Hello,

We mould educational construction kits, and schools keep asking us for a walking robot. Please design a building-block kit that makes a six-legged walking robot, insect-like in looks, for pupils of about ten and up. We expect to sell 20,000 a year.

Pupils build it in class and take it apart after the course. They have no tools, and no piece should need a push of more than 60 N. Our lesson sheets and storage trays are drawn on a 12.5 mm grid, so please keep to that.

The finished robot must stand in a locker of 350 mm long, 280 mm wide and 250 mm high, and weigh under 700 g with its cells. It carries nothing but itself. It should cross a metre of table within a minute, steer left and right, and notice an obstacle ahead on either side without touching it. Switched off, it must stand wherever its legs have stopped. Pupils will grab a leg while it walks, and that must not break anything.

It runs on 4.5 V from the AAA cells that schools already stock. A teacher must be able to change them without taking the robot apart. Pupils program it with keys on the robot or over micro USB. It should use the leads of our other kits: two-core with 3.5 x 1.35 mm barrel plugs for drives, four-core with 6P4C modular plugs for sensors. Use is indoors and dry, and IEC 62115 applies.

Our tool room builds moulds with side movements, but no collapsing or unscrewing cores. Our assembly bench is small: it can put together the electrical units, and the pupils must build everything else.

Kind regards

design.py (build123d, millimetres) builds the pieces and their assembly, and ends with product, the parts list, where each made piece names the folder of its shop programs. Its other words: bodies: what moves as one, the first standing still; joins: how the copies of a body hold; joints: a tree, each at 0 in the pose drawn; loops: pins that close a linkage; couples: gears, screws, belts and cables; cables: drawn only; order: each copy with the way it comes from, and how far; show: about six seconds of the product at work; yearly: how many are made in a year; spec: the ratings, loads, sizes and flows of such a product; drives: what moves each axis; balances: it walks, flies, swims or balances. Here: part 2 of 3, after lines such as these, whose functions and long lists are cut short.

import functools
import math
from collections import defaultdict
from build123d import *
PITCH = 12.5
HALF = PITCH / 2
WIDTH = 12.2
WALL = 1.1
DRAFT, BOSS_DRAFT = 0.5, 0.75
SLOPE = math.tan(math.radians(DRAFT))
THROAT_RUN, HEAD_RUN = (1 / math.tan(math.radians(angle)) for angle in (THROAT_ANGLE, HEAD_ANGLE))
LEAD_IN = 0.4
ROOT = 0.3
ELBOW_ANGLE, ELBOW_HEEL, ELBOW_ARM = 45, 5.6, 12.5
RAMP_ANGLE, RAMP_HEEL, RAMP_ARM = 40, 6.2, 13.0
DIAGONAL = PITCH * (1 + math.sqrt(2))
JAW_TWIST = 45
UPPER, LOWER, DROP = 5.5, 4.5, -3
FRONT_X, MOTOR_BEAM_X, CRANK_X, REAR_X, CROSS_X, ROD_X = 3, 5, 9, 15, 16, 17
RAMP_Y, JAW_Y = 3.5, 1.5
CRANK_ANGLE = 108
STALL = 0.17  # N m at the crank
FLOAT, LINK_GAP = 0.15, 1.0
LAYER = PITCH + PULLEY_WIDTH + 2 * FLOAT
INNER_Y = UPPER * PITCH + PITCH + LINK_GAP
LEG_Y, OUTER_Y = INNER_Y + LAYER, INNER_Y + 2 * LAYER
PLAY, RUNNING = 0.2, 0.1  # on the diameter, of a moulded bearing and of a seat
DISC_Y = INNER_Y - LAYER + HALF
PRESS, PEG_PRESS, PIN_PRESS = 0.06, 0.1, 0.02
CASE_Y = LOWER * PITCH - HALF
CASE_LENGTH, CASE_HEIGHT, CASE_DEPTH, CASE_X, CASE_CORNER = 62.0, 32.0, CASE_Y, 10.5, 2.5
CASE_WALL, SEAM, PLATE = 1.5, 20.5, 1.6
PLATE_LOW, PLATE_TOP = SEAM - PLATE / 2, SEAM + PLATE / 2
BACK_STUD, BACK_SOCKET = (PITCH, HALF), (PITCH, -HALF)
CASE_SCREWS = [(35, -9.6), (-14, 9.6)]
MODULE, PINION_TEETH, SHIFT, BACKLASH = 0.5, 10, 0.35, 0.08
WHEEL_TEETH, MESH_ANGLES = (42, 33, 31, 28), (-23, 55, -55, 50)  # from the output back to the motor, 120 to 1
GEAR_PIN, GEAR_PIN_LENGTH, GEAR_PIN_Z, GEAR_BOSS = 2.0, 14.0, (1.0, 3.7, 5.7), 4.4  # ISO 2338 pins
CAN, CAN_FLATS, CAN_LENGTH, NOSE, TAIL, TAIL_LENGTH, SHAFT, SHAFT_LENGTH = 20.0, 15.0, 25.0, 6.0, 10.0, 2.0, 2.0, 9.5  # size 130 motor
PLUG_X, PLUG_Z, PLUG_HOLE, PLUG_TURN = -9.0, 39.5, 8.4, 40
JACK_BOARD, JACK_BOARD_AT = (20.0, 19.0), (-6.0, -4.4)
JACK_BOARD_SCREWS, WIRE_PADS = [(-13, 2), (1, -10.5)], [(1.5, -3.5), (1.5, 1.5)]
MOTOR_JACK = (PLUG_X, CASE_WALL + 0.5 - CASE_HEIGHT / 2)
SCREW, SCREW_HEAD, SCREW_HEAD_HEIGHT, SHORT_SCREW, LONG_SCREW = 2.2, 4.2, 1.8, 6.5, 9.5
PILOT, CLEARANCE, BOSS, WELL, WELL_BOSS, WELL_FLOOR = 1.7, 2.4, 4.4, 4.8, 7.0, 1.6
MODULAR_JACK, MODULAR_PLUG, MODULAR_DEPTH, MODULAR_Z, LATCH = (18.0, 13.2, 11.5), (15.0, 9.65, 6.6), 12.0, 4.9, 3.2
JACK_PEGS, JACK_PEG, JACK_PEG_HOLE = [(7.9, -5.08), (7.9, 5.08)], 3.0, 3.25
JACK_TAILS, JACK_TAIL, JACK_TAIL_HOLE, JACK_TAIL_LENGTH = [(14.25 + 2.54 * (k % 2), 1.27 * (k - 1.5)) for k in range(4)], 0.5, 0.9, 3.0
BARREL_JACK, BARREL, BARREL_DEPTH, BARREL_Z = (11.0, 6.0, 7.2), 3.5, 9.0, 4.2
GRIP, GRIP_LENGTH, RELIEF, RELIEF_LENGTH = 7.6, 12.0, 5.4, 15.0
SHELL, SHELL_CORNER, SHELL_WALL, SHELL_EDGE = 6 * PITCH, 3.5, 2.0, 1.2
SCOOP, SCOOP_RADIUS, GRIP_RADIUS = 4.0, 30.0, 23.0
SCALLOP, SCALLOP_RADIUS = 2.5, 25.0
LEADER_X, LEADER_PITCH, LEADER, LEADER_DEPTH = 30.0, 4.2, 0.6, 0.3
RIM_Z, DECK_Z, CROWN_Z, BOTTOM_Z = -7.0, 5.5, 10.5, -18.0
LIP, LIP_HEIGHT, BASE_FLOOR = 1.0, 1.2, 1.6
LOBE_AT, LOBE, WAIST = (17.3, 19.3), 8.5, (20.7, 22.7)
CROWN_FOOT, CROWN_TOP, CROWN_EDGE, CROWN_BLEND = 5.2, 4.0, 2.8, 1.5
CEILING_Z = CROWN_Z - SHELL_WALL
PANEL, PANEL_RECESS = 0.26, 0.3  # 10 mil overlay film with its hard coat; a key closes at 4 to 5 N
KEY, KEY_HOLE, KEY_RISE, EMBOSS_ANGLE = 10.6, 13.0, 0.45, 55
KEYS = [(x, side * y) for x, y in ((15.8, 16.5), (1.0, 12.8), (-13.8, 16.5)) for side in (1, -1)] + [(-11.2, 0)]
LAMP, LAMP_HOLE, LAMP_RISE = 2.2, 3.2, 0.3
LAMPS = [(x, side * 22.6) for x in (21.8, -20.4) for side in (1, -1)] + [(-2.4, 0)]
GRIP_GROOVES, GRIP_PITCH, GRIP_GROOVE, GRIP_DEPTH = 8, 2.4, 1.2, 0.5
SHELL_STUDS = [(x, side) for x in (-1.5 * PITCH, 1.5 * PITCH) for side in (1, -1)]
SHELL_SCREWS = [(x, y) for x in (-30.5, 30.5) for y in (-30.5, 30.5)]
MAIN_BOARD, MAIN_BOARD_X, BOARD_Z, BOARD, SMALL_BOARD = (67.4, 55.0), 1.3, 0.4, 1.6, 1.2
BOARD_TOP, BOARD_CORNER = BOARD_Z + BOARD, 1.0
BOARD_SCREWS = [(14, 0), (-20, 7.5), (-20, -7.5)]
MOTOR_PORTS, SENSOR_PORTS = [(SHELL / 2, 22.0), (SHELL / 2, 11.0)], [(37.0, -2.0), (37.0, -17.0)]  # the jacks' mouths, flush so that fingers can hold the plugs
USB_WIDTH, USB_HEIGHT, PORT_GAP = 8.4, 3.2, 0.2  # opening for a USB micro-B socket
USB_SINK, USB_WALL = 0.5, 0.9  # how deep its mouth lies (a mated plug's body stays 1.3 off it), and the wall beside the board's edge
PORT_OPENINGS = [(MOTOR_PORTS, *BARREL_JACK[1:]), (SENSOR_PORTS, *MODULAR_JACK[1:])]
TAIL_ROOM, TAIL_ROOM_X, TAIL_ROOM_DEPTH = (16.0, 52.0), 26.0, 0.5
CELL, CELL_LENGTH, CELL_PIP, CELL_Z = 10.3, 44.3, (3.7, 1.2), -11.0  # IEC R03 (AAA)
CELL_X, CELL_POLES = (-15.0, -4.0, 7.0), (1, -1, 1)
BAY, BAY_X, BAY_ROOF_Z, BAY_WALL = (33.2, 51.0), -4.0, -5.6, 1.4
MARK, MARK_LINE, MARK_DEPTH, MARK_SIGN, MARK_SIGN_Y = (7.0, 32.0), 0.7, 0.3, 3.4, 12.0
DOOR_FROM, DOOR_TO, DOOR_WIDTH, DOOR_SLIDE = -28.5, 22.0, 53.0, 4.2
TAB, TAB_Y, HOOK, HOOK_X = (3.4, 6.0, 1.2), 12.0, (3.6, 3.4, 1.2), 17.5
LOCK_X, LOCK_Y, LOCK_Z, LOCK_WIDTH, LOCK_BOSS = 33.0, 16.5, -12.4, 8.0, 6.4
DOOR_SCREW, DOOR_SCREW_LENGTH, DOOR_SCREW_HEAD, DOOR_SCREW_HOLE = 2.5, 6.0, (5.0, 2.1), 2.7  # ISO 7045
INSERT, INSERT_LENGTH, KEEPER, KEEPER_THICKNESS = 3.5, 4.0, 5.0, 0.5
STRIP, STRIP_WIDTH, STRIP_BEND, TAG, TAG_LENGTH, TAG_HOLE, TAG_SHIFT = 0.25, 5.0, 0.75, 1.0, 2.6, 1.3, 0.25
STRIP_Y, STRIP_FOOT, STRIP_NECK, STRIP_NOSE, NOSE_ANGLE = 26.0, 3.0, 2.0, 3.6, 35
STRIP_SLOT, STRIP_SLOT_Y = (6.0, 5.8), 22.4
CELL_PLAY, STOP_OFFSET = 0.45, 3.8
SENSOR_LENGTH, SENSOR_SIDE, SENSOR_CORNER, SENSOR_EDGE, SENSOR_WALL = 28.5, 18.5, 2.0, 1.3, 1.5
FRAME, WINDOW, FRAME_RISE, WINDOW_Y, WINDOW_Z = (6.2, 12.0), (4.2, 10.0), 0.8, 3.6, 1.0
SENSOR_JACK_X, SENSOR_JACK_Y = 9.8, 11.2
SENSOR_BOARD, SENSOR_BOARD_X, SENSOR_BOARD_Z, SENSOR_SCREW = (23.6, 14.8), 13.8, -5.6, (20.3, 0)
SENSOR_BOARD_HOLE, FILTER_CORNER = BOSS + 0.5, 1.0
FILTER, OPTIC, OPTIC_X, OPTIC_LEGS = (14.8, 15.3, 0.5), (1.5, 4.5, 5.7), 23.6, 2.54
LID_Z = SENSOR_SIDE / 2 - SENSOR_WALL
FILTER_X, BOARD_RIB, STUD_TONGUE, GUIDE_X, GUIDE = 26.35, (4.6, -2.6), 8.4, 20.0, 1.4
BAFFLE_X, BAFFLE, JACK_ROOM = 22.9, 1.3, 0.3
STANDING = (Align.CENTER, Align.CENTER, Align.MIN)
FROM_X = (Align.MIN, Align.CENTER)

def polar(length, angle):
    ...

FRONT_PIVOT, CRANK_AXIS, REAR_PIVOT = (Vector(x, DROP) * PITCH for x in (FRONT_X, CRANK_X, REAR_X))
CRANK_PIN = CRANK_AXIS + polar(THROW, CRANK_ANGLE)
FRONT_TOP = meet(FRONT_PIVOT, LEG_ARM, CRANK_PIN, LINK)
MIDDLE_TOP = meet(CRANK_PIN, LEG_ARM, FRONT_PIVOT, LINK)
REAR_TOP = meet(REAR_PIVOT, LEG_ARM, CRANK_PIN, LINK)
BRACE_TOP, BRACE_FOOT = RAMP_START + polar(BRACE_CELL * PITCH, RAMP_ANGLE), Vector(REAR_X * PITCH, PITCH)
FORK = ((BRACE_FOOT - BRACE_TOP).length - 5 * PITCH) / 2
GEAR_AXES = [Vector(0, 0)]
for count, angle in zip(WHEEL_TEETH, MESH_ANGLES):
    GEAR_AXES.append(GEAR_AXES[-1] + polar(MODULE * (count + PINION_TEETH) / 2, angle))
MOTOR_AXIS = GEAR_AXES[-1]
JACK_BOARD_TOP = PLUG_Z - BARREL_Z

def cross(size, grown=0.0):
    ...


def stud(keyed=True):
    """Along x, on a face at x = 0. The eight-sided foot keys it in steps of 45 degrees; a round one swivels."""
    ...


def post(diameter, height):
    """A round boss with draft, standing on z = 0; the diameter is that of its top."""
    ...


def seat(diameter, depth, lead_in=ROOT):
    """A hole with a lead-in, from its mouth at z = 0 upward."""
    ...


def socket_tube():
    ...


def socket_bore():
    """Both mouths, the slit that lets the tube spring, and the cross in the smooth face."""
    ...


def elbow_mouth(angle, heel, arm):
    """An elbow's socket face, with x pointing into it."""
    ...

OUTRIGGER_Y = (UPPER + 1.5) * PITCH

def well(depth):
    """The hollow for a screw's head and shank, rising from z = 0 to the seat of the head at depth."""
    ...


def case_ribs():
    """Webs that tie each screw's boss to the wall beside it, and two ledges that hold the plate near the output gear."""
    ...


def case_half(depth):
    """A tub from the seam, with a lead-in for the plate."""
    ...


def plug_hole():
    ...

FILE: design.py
def make_motor_cover():
    floor, can_end = CASE_DEPTH - CASE_WALL, PLATE_TOP + CAN_LENGTH + RUNNING
    with BuildPart() as part:
        add(case_half(CASE_DEPTH - SEAM))
        with BuildSketch(Plane.XY.offset(PLATE_TOP)):
            add(case_ribs())
        extrude(amount=floor - PLATE_TOP, taper=-DRAFT)
        with Locations(*[(x, y, floor) for x, y in CASE_SCREWS]):
            add(post(BOSS, floor - PLATE_TOP), rotation=(180, 0, 0))
        with Locations(*[(x, y, PLATE_TOP) for x, y in CASE_SCREWS]):
            add(seat(PILOT, SHORT_SCREW + 1), mode=Mode.SUBTRACT)
        with Locations(MOTOR_AXIS + Vector(0, 0, can_end)):
            Cylinder(TAIL / 2 + CASE_WALL, floor - can_end, align=STANDING)
            add(seat(TAIL + RUNNING, floor - can_end, 2 * ROOT), mode=Mode.SUBTRACT)
        add(plug_hole(), mode=Mode.SUBTRACT)
        # a stud and a socket join it to the other unit: together they are a cross member that keeps both rails from rolling
        with Locations(Location((*BACK_SOCKET, CASE_DEPTH - HALF), (180, 0, 0))):
            add(socket_tube())
            add(socket_bore(), mode=Mode.SUBTRACT)
        with Locations((*BACK_STUD, CASE_DEPTH)):
            add(stud(), rotation=(0, -90, 0))
    return part.part


def make_motor():
    """The front face at z = 0, the can above it, two solder tags near its end."""
    with BuildPart() as part:
        with BuildSketch():
            Circle(CAN / 2)
            Rectangle(CAN_FLATS, CAN, mode=Mode.INTERSECT)
        extrude(amount=CAN_LENGTH)
        Cylinder(TAIL / 2, CAN_LENGTH + TAIL_LENGTH, align=STANDING)
        Cylinder(NOSE / 2, 2 * PLATE)
        with Locations(*[(-CAN_FLATS / 2, side * 4, CAN_LENGTH - 2) for side in (1, -1)]):
            Box(4, 1.8, 0.4)
        Cylinder(SHAFT / 2 + 0.02, 3 * CAN_LENGTH, mode=Mode.SUBTRACT)
    return part.part


def make_motor_shaft():
    with BuildPart() as part:
        with Locations((0, 0, -SHAFT_LENGTH)):
            Cylinder(SHAFT / 2, SHAFT_LENGTH + CAN_LENGTH + TAIL_LENGTH, align=STANDING)
        chamfer(part.edges().filter_by(GeomType.CIRCLE), ROOT)
    return part.part


def make_gear_pin():
    with BuildPart() as part:
        Cylinder(GEAR_PIN / 2, GEAR_PIN_LENGTH, align=STANDING)
        chamfer(part.edges().filter_by(GeomType.CIRCLE), 0.2)
    return part.part


def board(size, centre, thickness, holes, hole=CLEARANCE):
    with BuildPart() as part:
        with BuildSketch():
            with Locations(centre):
                RectangleRounded(*size, BOARD_CORNER)
            with Locations(*holes):
                Circle(hole / 2, mode=Mode.SUBTRACT)
        extrude(amount=thickness)
    return part.part


def jack_holes():
    """What a board is drilled with for a modular jack, in the jack's coordinates."""
    with BuildPart() as part:
        for spots, hole in ((JACK_PEGS, JACK_PEG_HOLE), (JACK_TAILS, JACK_TAIL_HOLE)):
            with Locations(*[(-back, across) for back, across in spots]):
                Cylinder(hole / 2, 2 * JACK_TAIL_LENGTH)
    return part.part


def make_jack_board():
    return board(JACK_BOARD, JACK_BOARD_AT, SMALL_BOARD, JACK_BOARD_SCREWS)


def screw(length):
    with BuildPart() as part:
        with BuildSketch(Plane.XZ):
            Polygon((0, -length), (0.2, -length), (SCREW / 2, 0.8 * SCREW - length), (SCREW / 2, 0), (SCREW_HEAD / 2, 0), (SCREW_HEAD / 2, 1), (SCREW_HEAD / 3, SCREW_HEAD_HEIGHT), (0, SCREW_HEAD_HEIGHT), align=None)
        revolve(axis=Axis.Z)
        with BuildSketch(Plane.XY.offset(SCREW_HEAD_HEIGHT)):
            add(cross((SCREW, 0.5)))
        extrude(amount=-1, mode=Mode.SUBTRACT)
    return part.part


# ---------------------------------------------------------------- jacks and plugs: the board at z = 0, the mouth at x = 0

BEHIND_MOUTH = (Align.MAX, Align.CENTER, Align.MIN)
LATCH_Z = MODULAR_Z + MODULAR_PLUG[2] / 2 + 1.7


def make_modular_jack():
    with BuildPart() as part:
        Box(*MODULAR_JACK, align=BEHIND_MOUTH)
        for spots, diameter in ((JACK_PEGS, JACK_PEG), (JACK_TAILS, JACK_TAIL)):
            with Locations(*[(-back, across, -JACK_TAIL_LENGTH) for back, across in spots]):
                Cylinder(diameter / 2, JACK_TAIL_LENGTH, align=STANDING)
        with BuildSketch(Plane.YZ):
            with Locations((0, MODULAR_Z)):
                Rectangle(MODULAR_PLUG[1] + RUNNING, MODULAR_PLUG[2] + RUNNING)
                Rectangle(LATCH + RUNNING, LATCH_Z - MODULAR_Z + RUNNING / 2, align=(Align.CENTER, Align.MIN))
        extrude(amount=-MODULAR_DEPTH, mode=Mode.SUBTRACT)
        with Locations((-2, 0, MODULAR_Z)):
            Box(4, LATCH + RUNNING, LATCH_Z - MODULAR_Z + 0.7, align=BEHIND_MOUTH, mode=Mode.SUBTRACT)
    return part.part


def make_modular_plug():
    back, tip, top = MODULAR_PLUG[0] - MODULAR_DEPTH, -MODULAR_DEPTH, MODULAR_Z + MODULAR_PLUG[2] / 2
    with BuildPart() as part:
        with Locations(((back + tip) / 2, 0, MODULAR_Z)):
            Box(*MODULAR_PLUG)
        with BuildSketch(Plane.XZ):
            Polygon((tip, top), (tip + 1.5, top), (tip + 1.5, LATCH_Z - 0.7), (back, LATCH_Z - 0.7), (back, LATCH_Z), (-2.05, LATCH_Z), (-2.05, LATCH_Z + 0.55), (-5, LATCH_Z), (tip, LATCH_Z), align=None)
        extrude(amount=LATCH / 2, both=True)
    return part.part


def make_barrel_jack():
    with BuildPart() as part:
        Box(*BARREL_JACK, align=BEHIND_MOUTH)
        with Locations((0, 0, BARREL_Z)):
            Cylinder((BARREL - PRESS) / 2, 2 * BARREL_DEPTH + 1, rotation=(0, 90, 0), mode=Mode.SUBTRACT)
    return part.part


def relief_outline(start):
    """Half section of a lead's ribbed strain relief."""
    ribs = [(start + 2 + 2 * k + dx, (RELIEF / 2 - 0.2 * k) - sunk) for k in range(3) for dx, sunk in ((0, 0), (0, 0.7), (0.8, 0.7), (0.8, 0))]
    return [(start, GRIP / 2), (start + 1, RELIEF / 2), *ribs, (start + 8, RELIEF / 2 - 0.6), (start + 8, 0)]


def make_straight_plug():
    with BuildPart() as part:
        with BuildSketch():
            Polygon((-BARREL_DEPTH, 0), (-BARREL_DEPTH, BARREL / 2), (0, BARREL / 2), (0, GRIP / 2), *relief_outline(RELIEF_LENGTH - 8), align=None)
        revolve(axis=Axis.X)
    return part.part


def make_angled_plug():
    """The barrel along x, the lead leaving along y."""
    with BuildPart() as part:
        with BuildSketch() as upright:
            Polygon((-BARREL_DEPTH, 0), (-BARREL_DEPTH, BARREL / 2), (0, BARREL / 2), (0, GRIP / 2), (GRIP_LENGTH + GRIP / 2, GRIP / 2), (GRIP_LENGTH + GRIP / 2, 0), align=None)
            fillet(upright.vertices().group_by(Axis.X)[-1].sort_by(Axis.Y)[-1], 2.5)
        revolve(axis=Axis.X)
        with BuildSketch():
            Polygon((GRIP_LENGTH, 0), (GRIP_LENGTH + GRIP / 2 - 0.6, 0), *[(GRIP_LENGTH + min(r, GRIP / 2 - 0.6), y) for y, r in relief_outline(RELIEF_LENGTH - 8)], align=None)
        revolve(axis=Axis((GRIP_LENGTH, 0, 0), (0, 1, 0)))
    return part.part


# ---------------------------------------------------------------- controller


def shell_outline(inset=0.0):
    with BuildSketch() as shape:
        RectangleRounded(SHELL - 2 * inset, SHELL - 2 * inset, SHELL_CORNER - inset)
        with Locations((SCOOP - SHELL / 2 - SCOOP_RADIUS, 0)):
            Circle(SCOOP_RADIUS + inset, mode=Mode.SUBTRACT)
        fillet(shape.vertices().group_by(Axis.X)[0].filter_by(lambda v: abs(v.Y) < SHELL / 3), 8 - inset)
        with GridLocations(0, SHELL + 2 * (GRIP_RADIUS - SCOOP), 1, 2):
            Circle(GRIP_RADIUS + inset, mode=Mode.SUBTRACT)
        fillet(shape.vertices().filter_by(lambda v: abs(v.X) < SHELL / 4 and abs(v.Y) > SHELL / 2 - inset - RUNNING), 6 - inset)
    return shape.sketch


def lobe_arcs(grown=0.0):
    """The keypad's outline, anticlockwise: four lobes and four waists, each as (start, middle, end)."""
    x, y = LOBE_AT
    ends = (y**2 + (WAIST[0] - x) ** 2 - LOBE**2) / (2 * (LOBE + x - WAIST[0]))
    sides = (x**2 + (WAIST[1] - y) ** 2 - LOBE**2) / (2 * (LOBE + y - WAIST[1]))
    lobes = [Vector(x, y), Vector(-x, y), Vector(-x, -y), Vector(x, -y)]
    waists = [Vector(WAIST[0] + ends, 0), Vector(0, WAIST[1] + sides), Vector(-WAIST[0] - ends, 0), Vector(0, -WAIST[1] - sides)]
    touch = lambda lobe, toward: lobe + (toward - lobe).normalized() * (LOBE + grown)
    arcs = []
    for k, (lobe, waist) in enumerate(zip(lobes, waists)):
        arcs.append((touch(lobes[k - 1], waist), waist.normalized() * (WAIST[k % 2] + grown), touch(lobe, waist)))
        arcs.append((touch(lobe, waist), touch(lobe, lobe * 2), touch(lobe, waists[(k + 1) % 4])))
    return arcs


def lobes(grown=0.0):
    with BuildSketch() as shape:
        with BuildLine():
            for arc in lobe_arcs(grown):
                ThreePointArc(*arc)
        make_face()
    return shape.sketch


def shell_body(inset, low, top, widest):
    """The case's outline between two heights, with draft away from the height at which it is widest."""
    with BuildPart() as part:
        for z in (low, top):
            if z != widest:
                with BuildSketch(Plane.XY.offset(widest)):
                    add(shell_outline(inset))
                extrude(amount=z - widest, taper=2 * DRAFT)
    return part.part


def port_notches():
    """Openings for the four jacks in the upper end"""
    with BuildPart() as part:
        for ports, width, height in PORT_OPENINGS:
            with BuildSketch(Plane.YZ.offset(SHELL / 2)):
                with Locations(*[(y, BOARD_Z + PORT_GAP) for _, y in ports]):
                    Trapezoid(width + 4 * PORT_GAP, max(height + 2 * PORT_GAP, BOARD_Z + PORT_GAP - RIM_Z), 90 - 2 * DRAFT, align=(Align.CENTER, Align.MAX))
            extrude(amount=2 * SHELL_WALL, both=True)
    return part.part


def make_controller_shell():
    under = DECK_Z - SHELL_WALL
    with BuildPart() as part:
        add(shell_body(0, RIM_Z, DECK_Z, 0))
        fillet(part.faces().sort_by(Axis.Z)[-1].edges(), SHELL_EDGE)
        # the four-lobed crown, blended into the deck
        loft([Pos(0, 0, DECK_Z) * lobes(CROWN_FOOT), Pos(0, 0, CROWN_Z) * lobes(CROWN_TOP)], ruled=True)
        fillet(part.faces().sort_by(Axis.Z)[-1].edges(), CROWN_EDGE)
        fillet(part.faces().filter_by(Plane.XY).sort_by(Axis.Z)[-2].inner_wires()[0].edges(), CROWN_BLEND)
        add(shell_body(SHELL_WALL, RIM_Z, under, RIM_Z), mode=Mode.SUBTRACT)
        add(shell_body(LIP, RIM_Z, RIM_Z + LIP_HEIGHT + RUNNING, RIM_Z), mode=Mode.SUBTRACT)
        loft([Pos(0, 0, z) * lobes(grown) for z, grown in ((under, CROWN_FOOT - SHELL_WALL), (CEILING_Z - 1, CROWN_TOP - SHELL_WALL), (CEILING_Z, 1))], ruled=True, mode=Mode.SUBTRACT)
        with BuildSketch(Plane.XY.offset(CROWN_Z)):
            add(lobes(RUNNING))
        extrude(amount=-PANEL_RECESS, mode=Mode.SUBTRACT)
        with BuildSketch(Plane.XY.offset(CROWN_Z)):
            with Locations(*KEYS):
                Circle(KEY_HOLE / 2)
            with Locations(*LAMPS):
                Circle(LAMP_HOLE / 2)
        extrude(amount=-SHELL_WALL, mode=Mode.SUBTRACT)
        # grooves down both thumb grips
        with BuildSketch(Plane.XY.offset(DECK_Z)):
            with GridLocations(0, SHELL + 2 * (GRIP_RADIUS - SCOOP), 1, 2):
                Circle(GRIP_RADIUS + GRIP_DEPTH)
            with BuildSketch(mode=Mode.PRIVATE) as stripes:
                with GridLocations(GRIP_PITCH, 0, GRIP_GROOVES, 1):
                    Rectangle(GRIP_GROOVE, SHELL)
            add(stripes.sketch, mode=Mode.INTERSECT)
        extrude(amount=-DECK_Z, taper=DRAFT, mode=Mode.SUBTRACT)
        # a scallop in the upper edge, and four leader lines to the ports
        with Locations((SHELL / 2 + SCALLOP_RADIUS - SCALLOP, 0, DECK_Z - SCALLOP)):
            Cone(SCALLOP_RADIUS - SCALLOP, SCALLOP_RADIUS + ROOT, SCALLOP + ROOT, align=STANDING, mode=Mode.SUBTRACT)
        with BuildSketch(Plane.XY.offset(DECK_Z)):
            with Locations((LEADER_X, 0)):
                with GridLocations(0, LEADER_PITCH, 1, len(MOTOR_PORTS + SENSOR_PORTS)):
                    Rectangle(SHELL / 2 - LEADER_X, LEADER, align=FROM_X)
        extrude(amount=-LEADER_DEPTH, mode=Mode.SUBTRACT)
        # room over the jacks' pegs and tails, and for the board's edge behind the USB opening
        with BuildSketch(Plane.XY.offset(under)):
            with Locations((TAIL_ROOM_X, 0)):
                RectangleRounded(*TAIL_ROOM, BOARD_CORNER)
        extrude(amount=TAIL_ROOM_DEPTH, mode=Mode.SUBTRACT)
        with BuildSketch(Plane.XY.offset(RIM_Z)):
            with Locations((SCOOP - SHELL / 2 + USB_WALL, 0)):
                Rectangle(2 * SHELL_WALL, 3 * USB_WIDTH, align=FROM_X)
        extrude(amount=BOARD_TOP + 2 * ROOT - RIM_Z, taper=DRAFT, mode=Mode.SUBTRACT)
        for spots, top, z in ((SHELL_SCREWS, under, RIM_Z), (BOARD_SCREWS, CEILING_Z, BOARD_TOP)):
            with Locations(*[(x, y, top) for x, y in spots]):
                add(post(BOSS, top - z), rotation=(180, 0, 0))
            with Locations(*[(x, y, z) for x, y in spots]):
                add(post(PILOT - 0.1, SHORT_SCREW - 0.5), mode=Mode.SUBTRACT)
        add(port_notches(), mode=Mode.SUBTRACT)
        with BuildSketch(Plane.YZ.offset(SCOOP - SHELL / 2)):
            with Locations((0, BOARD_Z + PORT_GAP)):
                Trapezoid(USB_WIDTH + 2 * PORT_GAP, BOARD_Z + PORT_GAP - RIM_Z, 90 - 2 * DRAFT, align=(Align.CENTER, Align.MAX))
        extrude(amount=2 * SHELL_WALL, both=True, mode=Mode.SUBTRACT)
        with Locations(*[Location((x, side * SHELL / 2, 0), side * 90) for x, side in SHELL_STUDS]):
            add(stud())
    return part.part


DOOR_Z = BOTTOM_Z + BASE_FLOOR
TRACK_Z = DOOR_Z - PLAY
CONTACT_SPOTS = [(x, side * STRIP_Y) for x in CELL_X for side in (1, -1)]
TAG_SPOTS = [(x + side * (STRIP_WIDTH - TAG) / 2, y - math.copysign(STRIP_FOOT, y)) for x, y in CONTACT_SPOTS for side in (1, -1)]
TAB_SPOTS, HOOK_SPOTS = [(DOOR_FROM, side * TAB_Y) for side in (1, -1)], [(HOOK_X, side * DOOR_WIDTH / 2) for side in (1, -1)]
EAR_X, EAR_TOP = LOCK_X + KEEPER_THICKNESS, LOCK_Z + LOCK_BOSS / 2


def polarity_mark():
    """A cell's outline with its plus toward y, and both signs."""
    with BuildSketch() as shape:
        Rectangle(*MARK)
        with Locations((0, MARK[1] / 2)):
            Rectangle(MARK_SIGN, MARK_SIGN)
        Rectangle(MARK[0] - 2 * MARK_LINE, MARK[1] - 2 * MARK_LINE, mode=Mode.SUBTRACT)
        with Locations((0, MARK_SIGN_Y), (0, -MARK_SIGN_Y)):
            Rectangle(MARK_SIGN, MARK_LINE)
        with Locations((0, MARK_SIGN_Y)):
            Rectangle(MARK_LINE, MARK_SIGN)
    return shape.sketch


def door_niche():
    """The hollow in the upper end for the door's ear and the head of its screw, with the hole for the insert."""
    with BuildPart() as part:
        with BuildSketch(Plane.YZ.offset(LOCK_X)):
            with Locations((LOCK_Y, EAR_TOP + PLAY)):
                Rectangle(LOCK_WIDTH + PLAY, PITCH, align=(Align.CENTER, Align.MAX))
        extrude(amount=SHELL / 2 - LOCK_X, taper=-2 * DRAFT)
        with Locations((LOCK_X, LOCK_Y, LOCK_Z)):
            add(seat(INSERT, INSERT_LENGTH + BAY_WALL), rotation=(0, -90, 0))
    return part.part


def make_controller_base():
    recess, recess_x = DOOR_TO + DOOR_SLIDE - DOOR_FROM, (DOOR_TO + DOOR_SLIDE + DOOR_FROM) / 2
    edge = -RIM_Z * 2 * SLOPE
    with BuildPart() as part:
        add(shell_body(edge, BOTTOM_Z, RIM_Z, RIM_Z))
        fillet(part.faces().sort_by(Axis.Z)[0].edges(), SHELL_EDGE)
        add(shell_body(LIP + RUNNING, RIM_Z, RIM_Z + LIP_HEIGHT, RIM_Z))
        add(shell_body(SHELL_WALL + 2 * RUNNING, DOOR_Z, RIM_Z + LIP_HEIGHT, RIM_Z + LIP_HEIGHT), mode=Mode.SUBTRACT)
        # a tongue closes the shell's notch up to the USB socket
        with BuildSketch(Plane.XY.offset(RIM_Z)):
            add(shell_outline(edge))
            add(shell_outline(SHELL_WALL + 2 * RUNNING), mode=Mode.SUBTRACT)
            Rectangle(SHELL, USB_WIDTH, align=(Align.MAX, Align.CENTER), mode=Mode.INTERSECT)
        extrude(amount=BOARD_Z - USB_HEIGHT - RIM_Z, taper=2 * DRAFT)
        # the cell bay, with a ledge for the door and its tail
        with BuildSketch(Plane.XY.offset(DOOR_Z)):
            with Locations((recess_x, 0)):
                Rectangle(recess + 2 * BASE_FLOOR, DOOR_WIDTH + 2 * BAY_WALL)
            with Locations((DOOR_TO, LOCK_Y)):
                Rectangle(LOCK_X - DOOR_TO, LOCK_WIDTH + 2 * BAY_WALL, align=FROM_X)
        extrude(amount=BASE_FLOOR)
        with BuildSketch(Plane.XY.offset(DOOR_Z)):
            with Locations((BAY_X, 0)):
                RectangleRounded(BAY[0] + 2 * BAY_WALL, BAY[1] + 2 * BAY_WALL, BAY_WALL)
        extrude(amount=BAY_ROOF_Z + BAY_WALL - DOOR_Z, taper=DRAFT)
        with BuildSketch(Plane.XY.offset(DOOR_Z)):
            with Locations((BAY_X, 0)):
                Rectangle(*BAY)
        extrude(amount=BAY_ROOF_Z - DOOR_Z, taper=DRAFT, mode=Mode.SUBTRACT)
        with BuildSketch(Plane.XY.offset(BAY_ROOF_Z)):
            with Locations(*[((a + b) / 2, 0) for a, b in zip(CELL_X, CELL_X[1:])]):
                Rectangle(WALL, CELL_LENGTH - 4)
        extrude(amount=-2.8)
        # each cell's way round is moulded into the bay's roof, as IEC 62115 asks
        with BuildSketch(Plane.XY.offset(BAY_ROOF_Z)):
            with Locations(*[Location((x, 0, 0), 90 - 90 * plus) for x, plus in zip(CELL_X, CELL_POLES)]):
                add(polarity_mark())
        extrude(amount=MARK_DEPTH, mode=Mode.SUBTRACT)
        # stops beside each contact take a knock along the cell; the contacts come through slots with a lead-in
        for (x, y), plus in zip(CONTACT_SPOTS, [pole for pole in CELL_POLES for _ in range(2)]):
            stop = CELL_LENGTH / 2 + CELL_PLAY - (CELL_PIP[1] if y * plus > 0 else 0)
            with BuildSketch(Plane.XY.offset(CELL_Z - WALL)):
                with Locations((x, math.copysign((stop + BAY[1] / 2) / 2, y))):
                    with GridLocations(2 * STOP_OFFSET, 0, 2, 1):
                        Rectangle(WALL, BAY[1] / 2 - stop)
            extrude(amount=BAY_ROOF_Z + WALL - CELL_Z, taper=-DRAFT)
        for start, flare in ((0, 0), (BAY_WALL / 2, 35)):
            with BuildSketch(Plane.XY.offset(BAY_ROOF_Z + start)):
                with Locations(*[(x, math.copysign(STRIP_SLOT_Y, y)) for x, y in CONTACT_SPOTS]):
                    Rectangle(*STRIP_SLOT)
            extrude(amount=BAY_WALL, taper=-flare, mode=Mode.SUBTRACT)
        # the door's screw lies in the upper end, where a driver reaches it on the built robot, and runs in a brass insert
        with BuildSketch(Plane.XY.offset(DOOR_Z)):
            with Locations((LOCK_X - BAY_WALL, LOCK_Y)):
                Rectangle(SHELL / 2 - LIP - LOCK_X + BAY_WALL, LOCK_WIDTH + 2 * BAY_WALL, align=FROM_X)
        extrude(amount=EAR_TOP + PLAY + BAY_WALL - DOOR_Z, taper=DRAFT)
        with BuildSketch(Plane.XY.offset(DOOR_Z)):
            with Locations((LOCK_X - INSERT_LENGTH - 2 * BAY_WALL, LOCK_Y)):
                Rectangle(INSERT_LENGTH + 2 * BAY_WALL, LOCK_BOSS, align=FROM_X)
        extrude(amount=EAR_TOP - DOOR_Z, taper=DRAFT)
        add(door_niche(), mode=Mode.SUBTRACT)
        # the door's recess with a way in for its hooks, and windows in which tabs and hooks slide over the floor
        with BuildSketch(Plane.XY.offset(BOTTOM_Z)):
            with Locations((recess_x, 0)):
                Rectangle(recess, DOOR_WIDTH + PLAY)
            with Locations((DOOR_TO, LOCK_Y)):
                Rectangle(LOCK_X - DOOR_TO, LOCK_WIDTH + PLAY, align=FROM_X)
            with Locations(*[(x + DOOR_SLIDE, y) for x, y in HOOK_SPOTS]):
                Rectangle(HOOK[0] + 2 * ROOT, HOOK[1] + 2 * ROOT)
        extrude(amount=BASE_FLOOR, mode=Mode.SUBTRACT)
        with BuildSketch(Plane.XY.offset(TRACK_Z)):
            for spots, (length, width, _) in ((TAB_SPOTS, TAB), (HOOK_SPOTS, HOOK)):
                with Locations(*[(x + DOOR_SLIDE / 2, y) for x, y in spots]):
                    Rectangle(length + DOOR_SLIDE + 2 * ROOT, width + 2 * ROOT)
        extrude(amount=BASE_FLOOR + PLAY, mode=Mode.SUBTRACT)
        # the floor is sunk in these windows, so that the door slides with play, and a ramp leads each tab and hook onto it
        for spots, (_, width, _), edge in ((TAB_SPOTS, TAB, DOOR_FROM), (HOOK_SPOTS, HOOK, HOOK_X + DOOR_SLIDE - HOOK[0] / 2 - ROOT)):
            with BuildSketch(*[Plane.XZ.offset(-y) for _, y in spots]):
                Polygon((edge, TRACK_Z - LEAD_IN), (edge, TRACK_Z), (edge - LEAD_IN * HEAD_RUN, TRACK_Z), align=None)
            extrude(amount=width / 2 + ROOT, both=True, mode=Mode.SUBTRACT)
        with Locations(*[(x, y, DOOR_Z) for x, y in SHELL_SCREWS]):
            add(post(WELL_BOSS, RIM_Z - DOOR_Z))
        with Locations(*[(x, y, BOTTOM_Z) for x, y in SHELL_SCREWS]):
            add(well(RIM_Z - WELL_FLOOR - BOTTOM_Z), mode=Mode.SUBTRACT)
        with BuildSketch(Plane.YZ.offset(SHELL / 2)):
            for ports, width, height in PORT_OPENINGS:
                with Locations(*[(y, BOARD_Z - height - PORT_GAP) for _, y in ports]):
                    Trapezoid(width + 4 * PORT_GAP, HALF, 90 - 2 * DRAFT, rotation=180, align=(Align.CENTER, Align.MAX))
        extrude(amount=2 * SHELL_WALL, both=True, mode=Mode.SUBTRACT)
    return part.part


def make_battery_door():
    """Its inner face is at z = 0. It slides over the base's floor with two tabs and two hooks; a tail ends in the ear for its screw"""
    with BuildPart() as part:
        with BuildSketch():
            with Locations((DOOR_FROM + RUNNING, 0)):
                RectangleRounded(DOOR_TO - DOOR_FROM - 2 * RUNNING, DOOR_WIDTH, 0.5, align=FROM_X)
            with Locations((0, LOCK_Y)):
                Rectangle(EAR_X + BASE_FLOOR, LOCK_WIDTH, align=FROM_X)
        extrude(amount=-BASE_FLOOR, taper=2 * DRAFT)
        with BuildSketch():
            with Locations((EAR_X, LOCK_Y)):
                Rectangle(BASE_FLOOR, LOCK_WIDTH, align=FROM_X)
        extrude(amount=EAR_TOP - DOOR_Z, taper=DRAFT)
        with Locations((EAR_X, LOCK_Y, LOCK_Z - DOOR_Z)):
            Cylinder(DOOR_SCREW_HOLE / 2, 2 * BASE_FLOOR, rotation=(0, 90, 0), mode=Mode.SUBTRACT)
        for spots, size in ((TAB_SPOTS, TAB), (HOOK_SPOTS, HOOK)):
            with Locations(*spots):
                Box(*size, align=STANDING)
    return part.part


def make_door_screw():
    head, height = DOOR_SCREW_HEAD
    with BuildPart() as part:
        with BuildSketch(Plane.XZ):
            Polygon((0, -DOOR_SCREW_LENGTH), (DOOR_SCREW / 2 - ROOT, -DOOR_SCREW_LENGTH), (DOOR_SCREW / 2, ROOT - DOOR_SCREW_LENGTH), (DOOR_SCREW / 2, 0), (head / 2, 0), (head / 2, 0.9), (0.3 * head, height), (0, height), align=None)
        revolve(axis=Axis.Z)
        with BuildSketch(Plane.XY.offset(height)):
            add(cross((DOOR_SCREW, 0.5)))
        extrude(amount=-1, mode=Mode.SUBTRACT)
    return part.part


def ring(outside, inside, length):
    """From z = 0 downward."""
    with BuildPart() as part:
        with BuildSketch():
            Circle(outside / 2)
            Circle(inside / 2, mode=Mode.SUBTRACT)
        extrude(amount=-length)
    return part.part


def pillows(grown=0.0):
    """The embossed keys and lamp windows, on z = 0."""
    with BuildPart() as part:
        for spots, top, rise in ((KEYS, KEY, KEY_RISE), (LAMPS, LAMP, LAMP_RISE)):
            with Locations(*spots):
                Cone(top / 2 + grown + rise / math.tan(math.radians(EMBOSS_ANGLE)), top / 2 + grown, rise, align=STANDING)
    return part.part


def make_keypad_panel():
    """One closed film."""
    with BuildPart() as part:
        with BuildSketch():
            add(lobes())
        extrude(amount=PANEL)
        with Locations((0, 0, PANEL)):
            add(pillows(PANEL * math.tan(math.radians(EMBOSS_ANGLE / 2))))
        add(pillows(), mode=Mode.SUBTRACT)
    return part.part


def make_main_board():
    with BuildPart() as part:
        add(board(MAIN_BOARD, (MAIN_BOARD_X, 0), BOARD, BOARD_SCREWS))
        with Locations(*TAG_SPOTS):
            Cylinder(TAG_HOLE / 2, BOARD, align=STANDING, mode=Mode.SUBTRACT)
        with Locations(*SENSOR_PORTS):
            add(jack_holes(), rotation=(180, 0, 0), mode=Mode.SUBTRACT)
    return part.part


def contact_line():
    """The middle line of a cell contact as (toward the cell, up), from its tags' tips over its foot and down its leaf; the board's underside is at 0."""
    lean = math.atan2(STRIP_Y - CELL_LENGTH / 2 - STRIP / 2, BOARD_Z - CELL_Z - STRIP_NECK)
    turn = lean + math.radians(NOSE_ANGLE)
    radius = STRIP_BEND + STRIP / 2
    proud = radius * (math.cos(turn / 2 - lean) / math.cos(turn / 2) - 1)
    apex = Vector(STRIP_Y - CELL_LENGTH / 2 - STRIP / 2 + proud, CELL_Z - BOARD_Z)
    tags = STRIP_FOOT + TAG_SHIFT
    return [Vector(tags, TAG_LENGTH), Vector(tags, -STRIP / 2), Vector(0, -STRIP / 2), Vector(0, -STRIP_NECK), apex, apex + polar(STRIP_NOSE, -90 - NOSE_ANGLE)]


TAG_ROOT = STRIP_FOOT + TAG_SHIFT - STRIP_BEND - STRIP / 2


def make_cell_contact():
    """A leaf that presses on a cell's end. Its foot stands flat on the board, where two tags locate it"""
    with BuildPart() as part:
        with BuildSketch(Plane.XZ):
            with BuildLine():
                FilletPolyline(*contact_line(), radius=STRIP_BEND + STRIP / 2)
            trace(line_width=STRIP)
        extrude(amount=STRIP_WIDTH / 2, both=True)
        with Locations((TAG_ROOT, 0, -2 * STRIP)):
            Box(STRIP_FOOT, STRIP_WIDTH - 2 * TAG, 2 * TAG_LENGTH, align=(Align.MIN, Align.CENTER, Align.MIN), mode=Mode.SUBTRACT)
    return part.part


def make_cell():
    with BuildPart() as part:
        Cylinder(CELL / 2, CELL_LENGTH - CELL_PIP[1], align=STANDING)
        chamfer(part.edges().filter_by(GeomType.CIRCLE), 0.4)
        Cylinder(CELL_PIP[0] / 2, CELL_LENGTH, align=STANDING)
    return part.part


# ---------------------------------------------------------------- sensor

SENSOR_BOARD_TOP = SENSOR_BOARD_Z + SMALL_BOARD
JACK_TOP = SENSOR_BOARD_TOP + MODULAR_JACK[2]
LID_SEAT = LID_Z - 2


def sensor_outline(inset=0.0):
    with BuildSketch() as shape:
        with Locations((SENSOR_LENGTH / 2, 0)):
            RectangleRounded(SENSOR_LENGTH - 2 * inset, SENSOR_SIDE - 2 * inset, max(SENSOR_CORNER - inset, 0.5))
    return shape.sketch

def window_halves(size, corner, start, end, side):
    """Both windows, or their frames, between two depths along x and on one side of the seam."""
    with BuildPart() as part:
        with BuildSketch():
            with Locations((start, WINDOW_Y), (start, -WINDOW_Y)):
                Rectangle(end - start, size[0], align=FROM_X)
        extrude(amount=WINDOW_Z + side * size[1] / 2, taper=BOSS_DRAFT)
        fillet(part.edges().filter_by(Axis.X).group_by(Axis((0, 0, 0), (0, 0, side)))[-1], corner)
    return part.part


def sensor_half(side):
    """The shell on one side of the seam, with its share of the framed windows and of the jack's opening."""
    with BuildPart() as part:
        with BuildSketch():
            add(sensor_outline())
        extrude(amount=side * SENSOR_SIDE / 2, taper=DRAFT)
        fillet(part.faces().sort_by(Axis((0, 0, 0), (0, 0, side)))[-1].edges(), SENSOR_EDGE)
        add(window_halves(FRAME, 1.2, SENSOR_LENGTH - ROOT, SENSOR_LENGTH + FRAME_RISE, side))
        with BuildSketch():
            add(sensor_outline(SENSOR_WALL))
        extrude(amount=side * LID_Z, taper=DRAFT, mode=Mode.SUBTRACT)
        add(window_halves(WINDOW, 0.5, FILTER_X, SENSOR_LENGTH + 2 * FRAME_RISE, side), mode=Mode.SUBTRACT)
        with BuildSketch():
            with Locations((SENSOR_JACK_X, SENSOR_SIDE / 2)):
                Rectangle(MODULAR_JACK[1] + 0.4, 2 * SENSOR_WALL + 1)
        extrude(amount=JACK_TOP + JACK_ROOM if side > 0 else SENSOR_BOARD_TOP - RUNNING, taper=DRAFT, mode=Mode.SUBTRACT)
        # a rib makes a slot for the filter; in the case it carries the board, with a second, clear of the jack's pegs and tails
        with BuildSketch(Plane.XY.offset(side * LID_Z)):
            with Locations((FILTER_X - RUNNING - WALL / 2, 0), *([BOARD_RIB] if side < 0 else [])):
                Rectangle(WALL, 2 * WINDOW_Y)
        extrude(amount=-side * (SENSOR_BOARD_Z + LID_Z))
    return part.part


def make_sensor_case():
    with BuildPart() as part:
        add(sensor_half(-1))
        # a tongue across the seam carries the stud
        with BuildSketch():
            Rectangle(SENSOR_WALL, STUD_TONGUE, align=FROM_X)
        extrude(amount=STUD_TONGUE / 2, taper=2 * DRAFT)
        add(stud(), rotation=(0, 0, 180))
        with Locations((*SENSOR_SCREW, -LID_Z)):
            add(post(BOSS, LID_SEAT + LID_Z))
        with Locations((*SENSOR_SCREW, LID_SEAT)):
            add(post(PILOT - 0.1, SHORT_SCREW), rotation=(180, 0, 0), mode=Mode.SUBTRACT)
    return part.part


def make_sensor_lid():
    """In the case's coordinates; two guides reach into the case and hold the board down"""
    with BuildPart() as part:
        add(sensor_half(1))
        with BuildSketch():
            Rectangle(2 * (SENSOR_WALL + ROOT), STUD_TONGUE + 2 * RUNNING)
        extrude(amount=STUD_TONGUE / 2 + RUNNING, taper=2 * DRAFT, mode=Mode.SUBTRACT)
        for width, height, taper in ((GUIDE + 4 * RUNNING, LID_Z, -BOSS_DRAFT), (GUIDE, SENSOR_BOARD_TOP + FLOAT, 2 * DRAFT)):
            with BuildSketch():
                with Locations((GUIDE_X, 0)):
                    with GridLocations(0, 2 * (LID_Z - RUNNING - GUIDE) + width, 1, 2):
                        Rectangle(WALL, width)
            extrude(amount=height, taper=taper)
        with BuildSketch(Plane.XY.offset(LID_Z)):
            with Locations((BAFFLE_X, 0)):
                Rectangle(FILTER_X - RUNNING - BAFFLE_X, BAFFLE, align=FROM_X)
        extrude(amount=SENSOR_BOARD_TOP + ROOT - LID_Z, taper=DRAFT)
        with Locations((*SENSOR_SCREW, LID_Z)):
            add(post(WELL_BOSS, LID_Z - LID_SEAT), rotation=(180, 0, 0))
        with Locations((*SENSOR_SCREW, SENSOR_SIDE / 2)):
            add(well(SENSOR_SIDE / 2 - LID_SEAT - WELL_FLOOR), rotation=(180, 0, 0), mode=Mode.SUBTRACT)
    return part.part


def make_sensor_filter():
    with BuildPart() as part:
        with BuildSketch():
            RectangleRounded(*FILTER[:2], FILTER_CORNER)
        extrude(amount=FILTER[2])
    return part.part


SENSOR_JACK = Location((SENSOR_JACK_X, SENSOR_JACK_Y, 0), 90)


def make_sensor_board():
    with BuildPart() as part:
        add(board(SENSOR_BOARD, (SENSOR_BOARD_X, 0), SMALL_BOARD, [SENSOR_SCREW], SENSOR_BOARD_HOLE))
        with Locations(SENSOR_JACK):
            add(jack_holes(), mode=Mode.SUBTRACT)
    return part.part


def make_optic():
    """A side-looking infrared emitter or phototransistor on two legs, with its lens toward x."""
    lens = WINDOW_Z - SENSOR_BOARD_TOP
    with BuildPart() as part:
        with Locations((0, 0, lens - 1.2)):
            Box(*OPTIC)
        with Locations((OPTIC[0] / 2, 0, lens)):
            Cylinder(0.75, 1.2, rotation=(0, 90, 0))
        with GridLocations(0, OPTIC_LEGS, 1, 2):
            Box(0.5, 0.5, lens, align=STANDING)
    return part.part


# ---------------------------------------------------------------- the robot, piece by piece

REAR, RIGHT, UP = Vector(1, 0, 0), Vector(0, 1, 0), Vector(0, 0, 1)
SIDES = {"left": -1, "right": 1}


def side_view(point, y=0.0):
    return Vector(point.X, y, point.Y)


def place(origin, along, facing):
    """A piece with its x along one way and its z, the open face of a beam, facing another."""
    return Location(Plane(origin, x_dir=along, z_dir=facing))


def grid(x, y, z, along, facing):
    return place(Vector(x, y, z) * PITCH, along, facing)


def spot(location, *point):
    return (location * Pos(*point)).position


def way(location, *direction):
    return spot(location, *direction) - location.position


def leg_place(pivot, top, side=-1):
    up = side_view(top - pivot).normalized()
    return place(side_view(top, side * LEG_Y) - up * 7 * PITCH, up, RIGHT * side)


def foot_place(side=-1):
    leg = leg_place(FRONT_PIVOT, FRONT_TOP, side)
    return place(spot(leg, -HALF, 0, 0), -way(leg, 1, 0, 0), -RIGHT)


# It stands nose up, on the corners of its front feet and rear legs.
TOE = spot(foot_place() * elbow_mouth(ELBOW_ANGLE, ELBOW_HEEL, ELBOW_ARM), 0, WIDTH / 2, 0)
HEEL = min((spot(leg_place(REAR_PIVOT, REAR_TOP), -HALF, y, 0) for y in (WIDTH / 2, -WIDTH / 2)), key=lambda p: p.Z - p.X * 0.13)
NOSE_UP = Rot(0, math.degrees(math.atan2(HEEL.Z - TOE.Z, HEEL.X - TOE.X)), 0)
STANCE = Pos(-CRANK_X * PITCH, 0, -spot(NOSE_UP, *TOE).Z) * NOSE_UP

places, bodies, joins, order = defaultdict(list), {"frame": []}, [], []
joints, loops, couples, drives, cables = [], [], [], [], []


def point(p):
    return [round(v, 4) for v in spot(STANCE, *p)]


def direction(d):
    return [round(v, 6) for v in way(STANCE, *Vector(d).normalized())]


def copy(piece, location, body="frame", on=(), join="snap"):
    """Places one more copy of a piece, joins it to the copies in on, and gives its name."""
    places[piece].append(STANCE * location)
    name = f"{piece}-{len(places[piece])}"
    bodies.setdefault(body, []).append(name)
    joins.extend([name, other, join] for other in on)
    return name


def put(names, source=None, travel=30):
    step = {"put": [names] if isinstance(names, str) else list(names)}
    return step if source is None else {**step, "from": direction(source), "travel": travel}


def group(name, steps):
    """Builds a group aside, and gives the name that it is put in by."""
    order.append({"group": name, "steps": steps})
    return "@" + name


def hinge(name, on, at):
    joints.append({"name": name, "type": "hinge", "on": on, "moves": name, "at": point(at), "axis": [0, 1, 0]})


def lead(diameter, finish, start, start_way, through, end, end_way):
    cables.append({"d": diameter, "finish": finish, "through": [["frame", point(start), direction(start_way)], *[["frame", point(p)] for p in through], ["frame", point(end), direction(end_way)]]})


def build_motor_unit(name, side, rail):
    """The right unit is the left one turned over. Gives its group, its cover, its output gear and the place of its lead's plug."""
    inward = -RIGHT * side
    unit = place(side_view(CRANK_AXIS, side * CASE_Y), REAR, inward)
    case = copy("Gear case", unit, on=[rail])
    pins = [copy("Gear pin", unit * Pos(axis.X, axis.Y, z), on=[case], join="press") for axis, z in zip(GEAR_AXES[1:], GEAR_PIN_Z)]
    turn, chain, gears = side * CRANK_ANGLE, [f"{name} {part}" for part in ("crank", "third gear", "second gear", "first gear", "rotor")], []
    for stage, piece in enumerate(("Output gear", "Third gear", "Second gear", "First gear", "Pinion")):
        axis = GEAR_AXES[stage]
        gears.append(copy(piece, unit * Pos(axis) * Rot(0, 0, turn), chain[stage]))
        hinge(chain[stage], "frame", spot(unit, axis.X, axis.Y, PLATE_LOW / 2))
        if stage:
            couples.append({"follows": chain[stage], "drive": chain[stage - 1], "ratio": -WHEEL_TEETH[stage - 1] / PINION_TEETH, "between": [gears[stage], gears[stage - 1]]})
        if stage < len(WHEEL_TEETH):
            turn = MESH_ANGLES[stage] + 180 - 180 / PINION_TEETH - (turn - MESH_ANGLES[stage]) * WHEEL_TEETH[stage] / PINION_TEETH
    plate, cover = copy("Bearing plate", unit), copy("Motor cover", unit)
    motor_place = unit * Pos(MOTOR_AXIS.X, MOTOR_AXIS.Y, PLATE_TOP)
    motor, shaft = copy("Motor", motor_place), copy("Motor shaft", motor_place, chain[-1], [gears[-1]], "press")
    # 3.3 mN m an ampere, 120 to 1, 60 % through the gears: walking asks up to 0.35 A at about 60 rpm, and fresh cells give 0.8 A at stall
    drives.append({"joint": chain[0], "by": [motor, shaft], "rated": 0.06, "peak": STALL, "speed": 360})
    board_place = unit * Pos(0, 0, JACK_BOARD_TOP - SMALL_BOARD)
    jack_board = copy("Jack board", board_place)
    jack_place = unit * Pos(*MOTOR_JACK, JACK_BOARD_TOP) * Rot(0, 0, -90)
    jack = copy("Barrel jack", jack_place, on=[jack_board], join="solder")
    board_screws = [copy("Short screw", board_place * Pos(x, y, SMALL_BOARD)) for x, y in JACK_BOARD_SCREWS]
    case_screws = [copy("Long screw", unit * Pos(x, y, PLATE_LOW - WELL_FLOOR) * Rot(180, 0, 0)) for x, y in CASE_SCREWS]
    for pole, finish, pad in zip((-1, 1), ("red rubber", "black rubber"), WIRE_PADS):
        tag = spot(motor_place, -CAN_FLATS / 2 - 2, pole * 4, CAN_LENGTH - 2)
        lead(1.0, finish, spot(unit, *pad, JACK_BOARD_TOP), inward, [spot(unit, pad[0] + 5, MOTOR_AXIS.Y + pole * 2, JACK_BOARD_TOP + 7)], tag, REAR)
    plug_place = jack_place * Pos(0, 0, BARREL_Z) * Rot(-PLUG_TURN, 0, 0)
    plug = copy("Angled plug", plug_place, on=[jack], join="press")  # the jack's contact spring grips it
    socket = group(f"{name} jack board", [put(jack_board), put(jack, inward)])
    # motor and jack board stand on the plate, and are wired to each other in the open
    power = group(f"{name} motor on its plate", [put(plate), put([motor, shaft], inward), put(gears[-1], -inward), put(socket, inward), put(board_screws, inward)])
    steps = [put(case), put(pins, inward), *[put(gear, inward) for gear in gears[:-1]], put(power, inward), put(cover, inward, 40), put(case_screws, -inward, 40), put(plug, way(jack_place, 1, 0, 0))]
    return group(f"{name} motor unit", steps), cover, gears[0], plug_place


def build_controller(frame, ramps):
    """Gives its group, and its motor and sensor jacks with their places."""
    up, out = way(frame, 1, 0, 0), way(frame, 0, 0, 1)
    shell = copy("Controller shell", frame, on=ramps)
    panel = copy("Keypad panel", frame * Pos(0, 0, CROWN_Z - PANEL_RECESS), on=[shell], join="glue")  # self-adhesive
    main = copy("Main board", frame * Pos(0, 0, BOARD_Z))
    port_places = [frame * Pos(x, y, BOARD_Z) * Rot(180, 0, 0) for x, y in MOTOR_PORTS + SENSOR_PORTS]
    jacks = [copy(piece, at, on=[main], join="solder") for piece, at in zip(["Barrel jack"] * 2 + ["Modular jack"] * 2, port_places)]
    contacts = [copy("Cell contact", frame * Location((x, y, BOARD_Z), -math.copysign(90, y)), on=[main], join="solder") for x, y in CONTACT_SPOTS]
    board_screws = [copy("Short screw", frame * Pos(x, y, BOARD_Z) * Rot(180, 0, 0)) for x, y in BOARD_SCREWS]
    base = copy("Controller base", frame)
    base_screws = [copy("Short screw", frame * Pos(x, y, RIM_Z - WELL_FLOOR) * Rot(180, 0, 0)) for x, y in SHELL_SCREWS]
    batteries = [copy("Cell", frame * Pos(x, -plus * CELL_LENGTH / 2, CELL_Z) * Rot(-plus * 90, 0, 0)) for x, plus in zip(CELL_X, CELL_POLES)]
    door = copy("Battery door", frame * Pos(0, 0, DOOR_Z))
    insert_place, keeper_place, screw_place = (frame * Pos(x, LOCK_Y, LOCK_Z) * Rot(0, 90, 0) for x in (LOCK_X, EAR_X, EAR_X + BASE_FLOOR))
    insert = copy("Insert", insert_place, on=[base], join="press")  # set with heat
    door_screw = copy("Door screw", screw_place)
    keeper = copy("Retaining washer", keeper_place, on=[door_screw], join="press")  # it keeps the screw in the door
    fitted = group("main board", [put(main), put(jacks + contacts, -out)])
    tub = group("controller base", [put(base), put(insert, up)])
    hatch = group("battery door", [put(door), put(door_screw, up), put(keeper, -up)])
    slide_home = {"put": [hatch], "path": [[v * DOOR_SLIDE for v in direction(up)], [v * 20 for v in direction(-out)]]}
    steps = [put(shell), put(fitted, -out), put(board_screws, -out), put(tub, -out), put(base_screws, -out), put(batteries, -out), slide_home, put(panel, out)]
    return group("controller", steps), list(zip(jacks, port_places))


def build_sensor(name, frame, feeler):
    """Gives its group, and the place of its lead's plug."""
    lid_way = way(frame, 0, 0, 1)
    case = copy("Sensor case", frame, on=[feeler])
    window = copy("Sensor filter", frame * place((FILTER_X, 0, 0), RIGHT, REAR))
    card = copy("Sensor board", frame * Pos(0, 0, SENSOR_BOARD_Z))
    jack_place = frame * Pos(0, 0, SENSOR_BOARD_TOP) * SENSOR_JACK
    jack = copy("Modular jack", jack_place, on=[card], join="solder")
    optics = [copy(piece, frame * Pos(OPTIC_X, y, SENSOR_BOARD_TOP), on=[card], join="solder") for piece, y in (("Infrared emitter", WINDOW_Y), ("Phototransistor", -WINDOW_Y))]
    plug = copy("Modular plug", jack_place, on=[jack])
    lid, lid_screw = copy("Sensor lid", frame), copy("Short screw", frame * Pos(*SENSOR_SCREW, LID_SEAT + WELL_FLOOR))
    fitted = group(f"{name} sensor board", [put(card), put([jack, *optics], lid_way)])
    return group(f"{name} sensor", [put(case), put(window, lid_way), put(fitted, lid_way), put(lid, lid_way), put(lid_screw, lid_way), put(plug, way(jack_place, 1, 0, 0))]), jack_place


def build_link(name, white_end, grey_end, y, out):
    """Seven cells: a short beam, a cube and a long beam. Gives its group and the beams at its ends."""
    start, along = side_view(white_end, y), side_view(grey_end - white_end).normalized()
    joiner = copy("Two-stud cube", place(start + along * 2 * PITCH, along, out), name)
    white = copy("White beam 2", place(start + along * PITCH, -along, out), name, [joiner])
    grey = copy("Grey beam 4", place(start + along * 3 * PITCH, along, out), name, [joiner])
    return group(name, [put(joiner), put(white, -along), put(grey, along)]), white, grey


def build_rod(name, x, z):
    sleeve = copy("Rod sleeve", grid(x, -UPPER, z, RIGHT, REAR))
    slider = copy("Rod slider", grid(x, UPPER, z, -RIGHT, -REAR), on=[sleeve])  # a slide with a detent, which the frame keeps at one length
    return group(name, [put(sleeve), put(slider, RIGHT, 50)]), {"left": sleeve, "right": slider}


def build_legs(name, side, outriggers, output):
    """One side's crank, and on it the links, legs and pulleys, layer by layer from the inside. Gives the steps."""
    out, crank_way = RIGHT * side, side_view(polar(1, CRANK_ANGLE))
    crank, front, middle, rear, inner, rocker, trailer = (f"{name} {part}" for part in ("crank", "front leg", "middle leg", "rear leg", "inner link", "rocker", "rear link"))

    def on_axis(piece, at, y, body, on=()):
        return copy(piece, place(side_view(at, side * y), out, UP), body, on)

    axle = copy("Axle", place(side_view(CRANK_AXIS, side * CASE_Y), -out, crank_way), crank, [output])
    disc = copy("Crank disc", place(side_view(CRANK_AXIS, side * DISC_Y), crank_way, -out), crank)
    crank_pin = copy("Crank pin", place(side_view(CRANK_PIN, side * DISC_Y), out, crank_way), crank)
    front_pin = on_axis("Front pivot", FRONT_PIVOT, OUTRIGGER_Y, "frame", outriggers[:1])
    rear_pin = on_axis("Rear pivot", REAR_PIVOT, OUTRIGGER_Y, "frame", outriggers[1:])
    inner_group, inner_top = build_link(inner, FRONT_TOP, CRANK_PIN, side * INNER_Y, out)[:2]
    rocker_group, rocker_end, rocker_top = build_link(rocker, FRONT_PIVOT, MIDDLE_TOP, side * OUTER_Y, out)
    trailer_group, trailer_top = build_link(trailer, REAR_TOP, CRANK_PIN, side * OUTER_Y, out)[:2]
    joins.append([rocker_end, front_pin, "snap"])
    # pulleys and link pivots are free to turn, and are listed with the pin or leg that carries them
    spacers = [on_axis("Pulley", CRANK_PIN, y - LAYER / 2, crank) for y in (INNER_Y, LEG_Y, OUTER_Y)]
    front_spacer = on_axis("Pulley", FRONT_PIVOT, LEG_Y + LAYER / 2, "frame")
    legs = {}
    for body, pivot_at, top, pins, link, y in ((front, FRONT_PIVOT, FRONT_TOP, [front_pin], inner_top, INNER_Y), (middle, CRANK_PIN, MIDDLE_TOP, [], rocker_top, LEG_Y), (rear, REAR_PIVOT, REAR_TOP, [rear_pin], trailer_top, LEG_Y)):
        at = leg_place(pivot_at, top, side)
        leg = copy("White beam 8", at, body, pins)
        top_joint = [on_axis("Link pivot", top, y, body, [leg, link]), on_axis("Pulley", top, y + LAYER / 2, body)]
        if body != rear:
            foot = copy("Elbow", foot_place(side), body, [leg]) if body == front else copy("White beam 1", at * Pos(-PITCH, 0, 0), body, [leg])
            leg = group(body, [put(leg), put(foot, -way(at, 1, 0, 0))])
        legs[body] = [*top_joint, leg] if body == front else [leg, *top_joint]
    # no stops: the linkage swings the end legs through 40 degrees and the rocker through 20, so these hinges list no range
    for body, on, at, y in ((front, "frame", FRONT_PIVOT, LEG_Y), (inner, front, FRONT_TOP, INNER_Y), (rocker, "frame", FRONT_PIVOT, OUTER_Y), (middle, rocker, MIDDLE_TOP, OUTER_Y), (rear, "frame", REAR_PIVOT, LEG_Y), (trailer, rear, REAR_TOP, OUTER_Y)):
        hinge(body, on, side_view(at, side * y))
    # these three click into the crank pin's necks, as the legs do on their pivots
    for body, y in ((inner, INNER_Y), (middle, LEG_Y), (trailer, OUTER_Y)):
        loops.append({"between": [body, crank], "at": point(side_view(CRANK_PIN, side * y)), "axis": [0, 1, 0]})
    crank_group = group(crank, [put(disc), put(crank_pin, -out, 70), put(axle, out, 40)])
    stack = (crank_group, spacers[0], inner_group, *legs[front], spacers[1], *legs[middle], *legs[rear], front_spacer, rocker_group, spacers[2], trailer_group)
    return [put([front_pin, rear_pin], -UP), *[put(names, out, 70) for names in stack]]


def build_jaw(name, side, cross_beam):
    out = RIGHT * side
    mount = copy("Four-stud cube", grid(-1, side * JAW_Y, 0, REAR, out), on=[cross_beam])
    base_place = grid(-2, side * JAW_Y, 0, out if side < 0 else UP, -REAR)
    base = copy("Jaw corner", base_place, on=[mount])
    diagonal = (out + UP).normalized()
    bend = (UP - out).normalized() * math.cos(math.radians(JAW_TWIST)) - REAR * math.sin(math.radians(JAW_TWIST))
    elbow_place = place(base_place.position + diagonal * DIAGONAL, diagonal, diagonal.cross(bend))
    knee = copy("Elbow", elbow_place, on=[base])
    mouth = elbow_place * elbow_mouth(ELBOW_ANGLE, ELBOW_HEEL, ELBOW_ARM)
    stem, facing = -way(mouth, 1, 0, 0), way(mouth, 0, 0, 1) * side
    joiner = copy("Two-stud cube", place(mouth.position + stem * HALF, stem, facing), on=[knee])
    tip = copy("Jaw corner", place(mouth.position + stem * 3.5 * PITCH, -stem if side < 0 else facing.cross(stem), facing), on=[joiner])
    return [put(mount, -REAR), put(base, -REAR), put(knee, diagonal), put(joiner, stem), put(tip, stem)]


def build_brace(name, side, ramp, rail):
    """The strut from the top of a ramp to the rear of the upper rail, hinged at both ends. Gives the steps."""
    out, normal = RIGHT * side, side_view(polar(1, RAMP_ANGLE + 90))
    top, foot = side_view(BRACE_TOP, side * UPPER * PITCH), side_view(BRACE_FOOT, side * UPPER * PITCH)
    down = (foot - top).normalized()
    across = down.cross(RIGHT)
    # swivel and forks can turn, but the triangle of ramp, strut and rail locks them, so they count as frame
    block = copy("White beam 1", place(top - out * PITCH, -out, normal), on=[ramp])
    swivel = copy("Hinge swivel", place(top - out * HALF, out, across), on=[block])
    upper = copy("Hinge fork", place(top + down * FORK, -down, out), on=[swivel])
    strut = copy("Grey beam 4", place(top + down * (FORK + 3.5 * PITCH), -down, out), on=[upper])
    joiner = copy("Four-stud cube", place(top + down * (FORK + 4.5 * PITCH), down, out), on=[strut])
    lower = copy("Hinge fork", place(foot - down * FORK, down, across), on=[joiner])
    shoe = copy("Hinge foot", place(foot - UP * HALF, UP, out), on=[lower])
    joins.append([shoe, rail, "press"])
    brace = group(f"{name} brace", [put(swivel), put(upper, out), put(strut, down), put(joiner, down), put(lower, down)])
    swing_home = {**put(brace, out), "turn": {"at": point(top), "axis": [0, -1, 0], "angle": 15}}
    return [put(shoe, UP), put(block, out), swing_home]


front_rod, front_rod_ends = build_rod("front rod", -1, DROP)
rear_rod, rear_rod_ends = build_rod("rear rod", ROD_X, 0)
cross_beam = copy("Cross beam", grid(0, 0, 0, RIGHT, -REAR))
ramp_way, ramp_normal = side_view(polar(1, RAMP_ANGLE)), side_view(polar(1, RAMP_ANGLE + 90))
built = {}
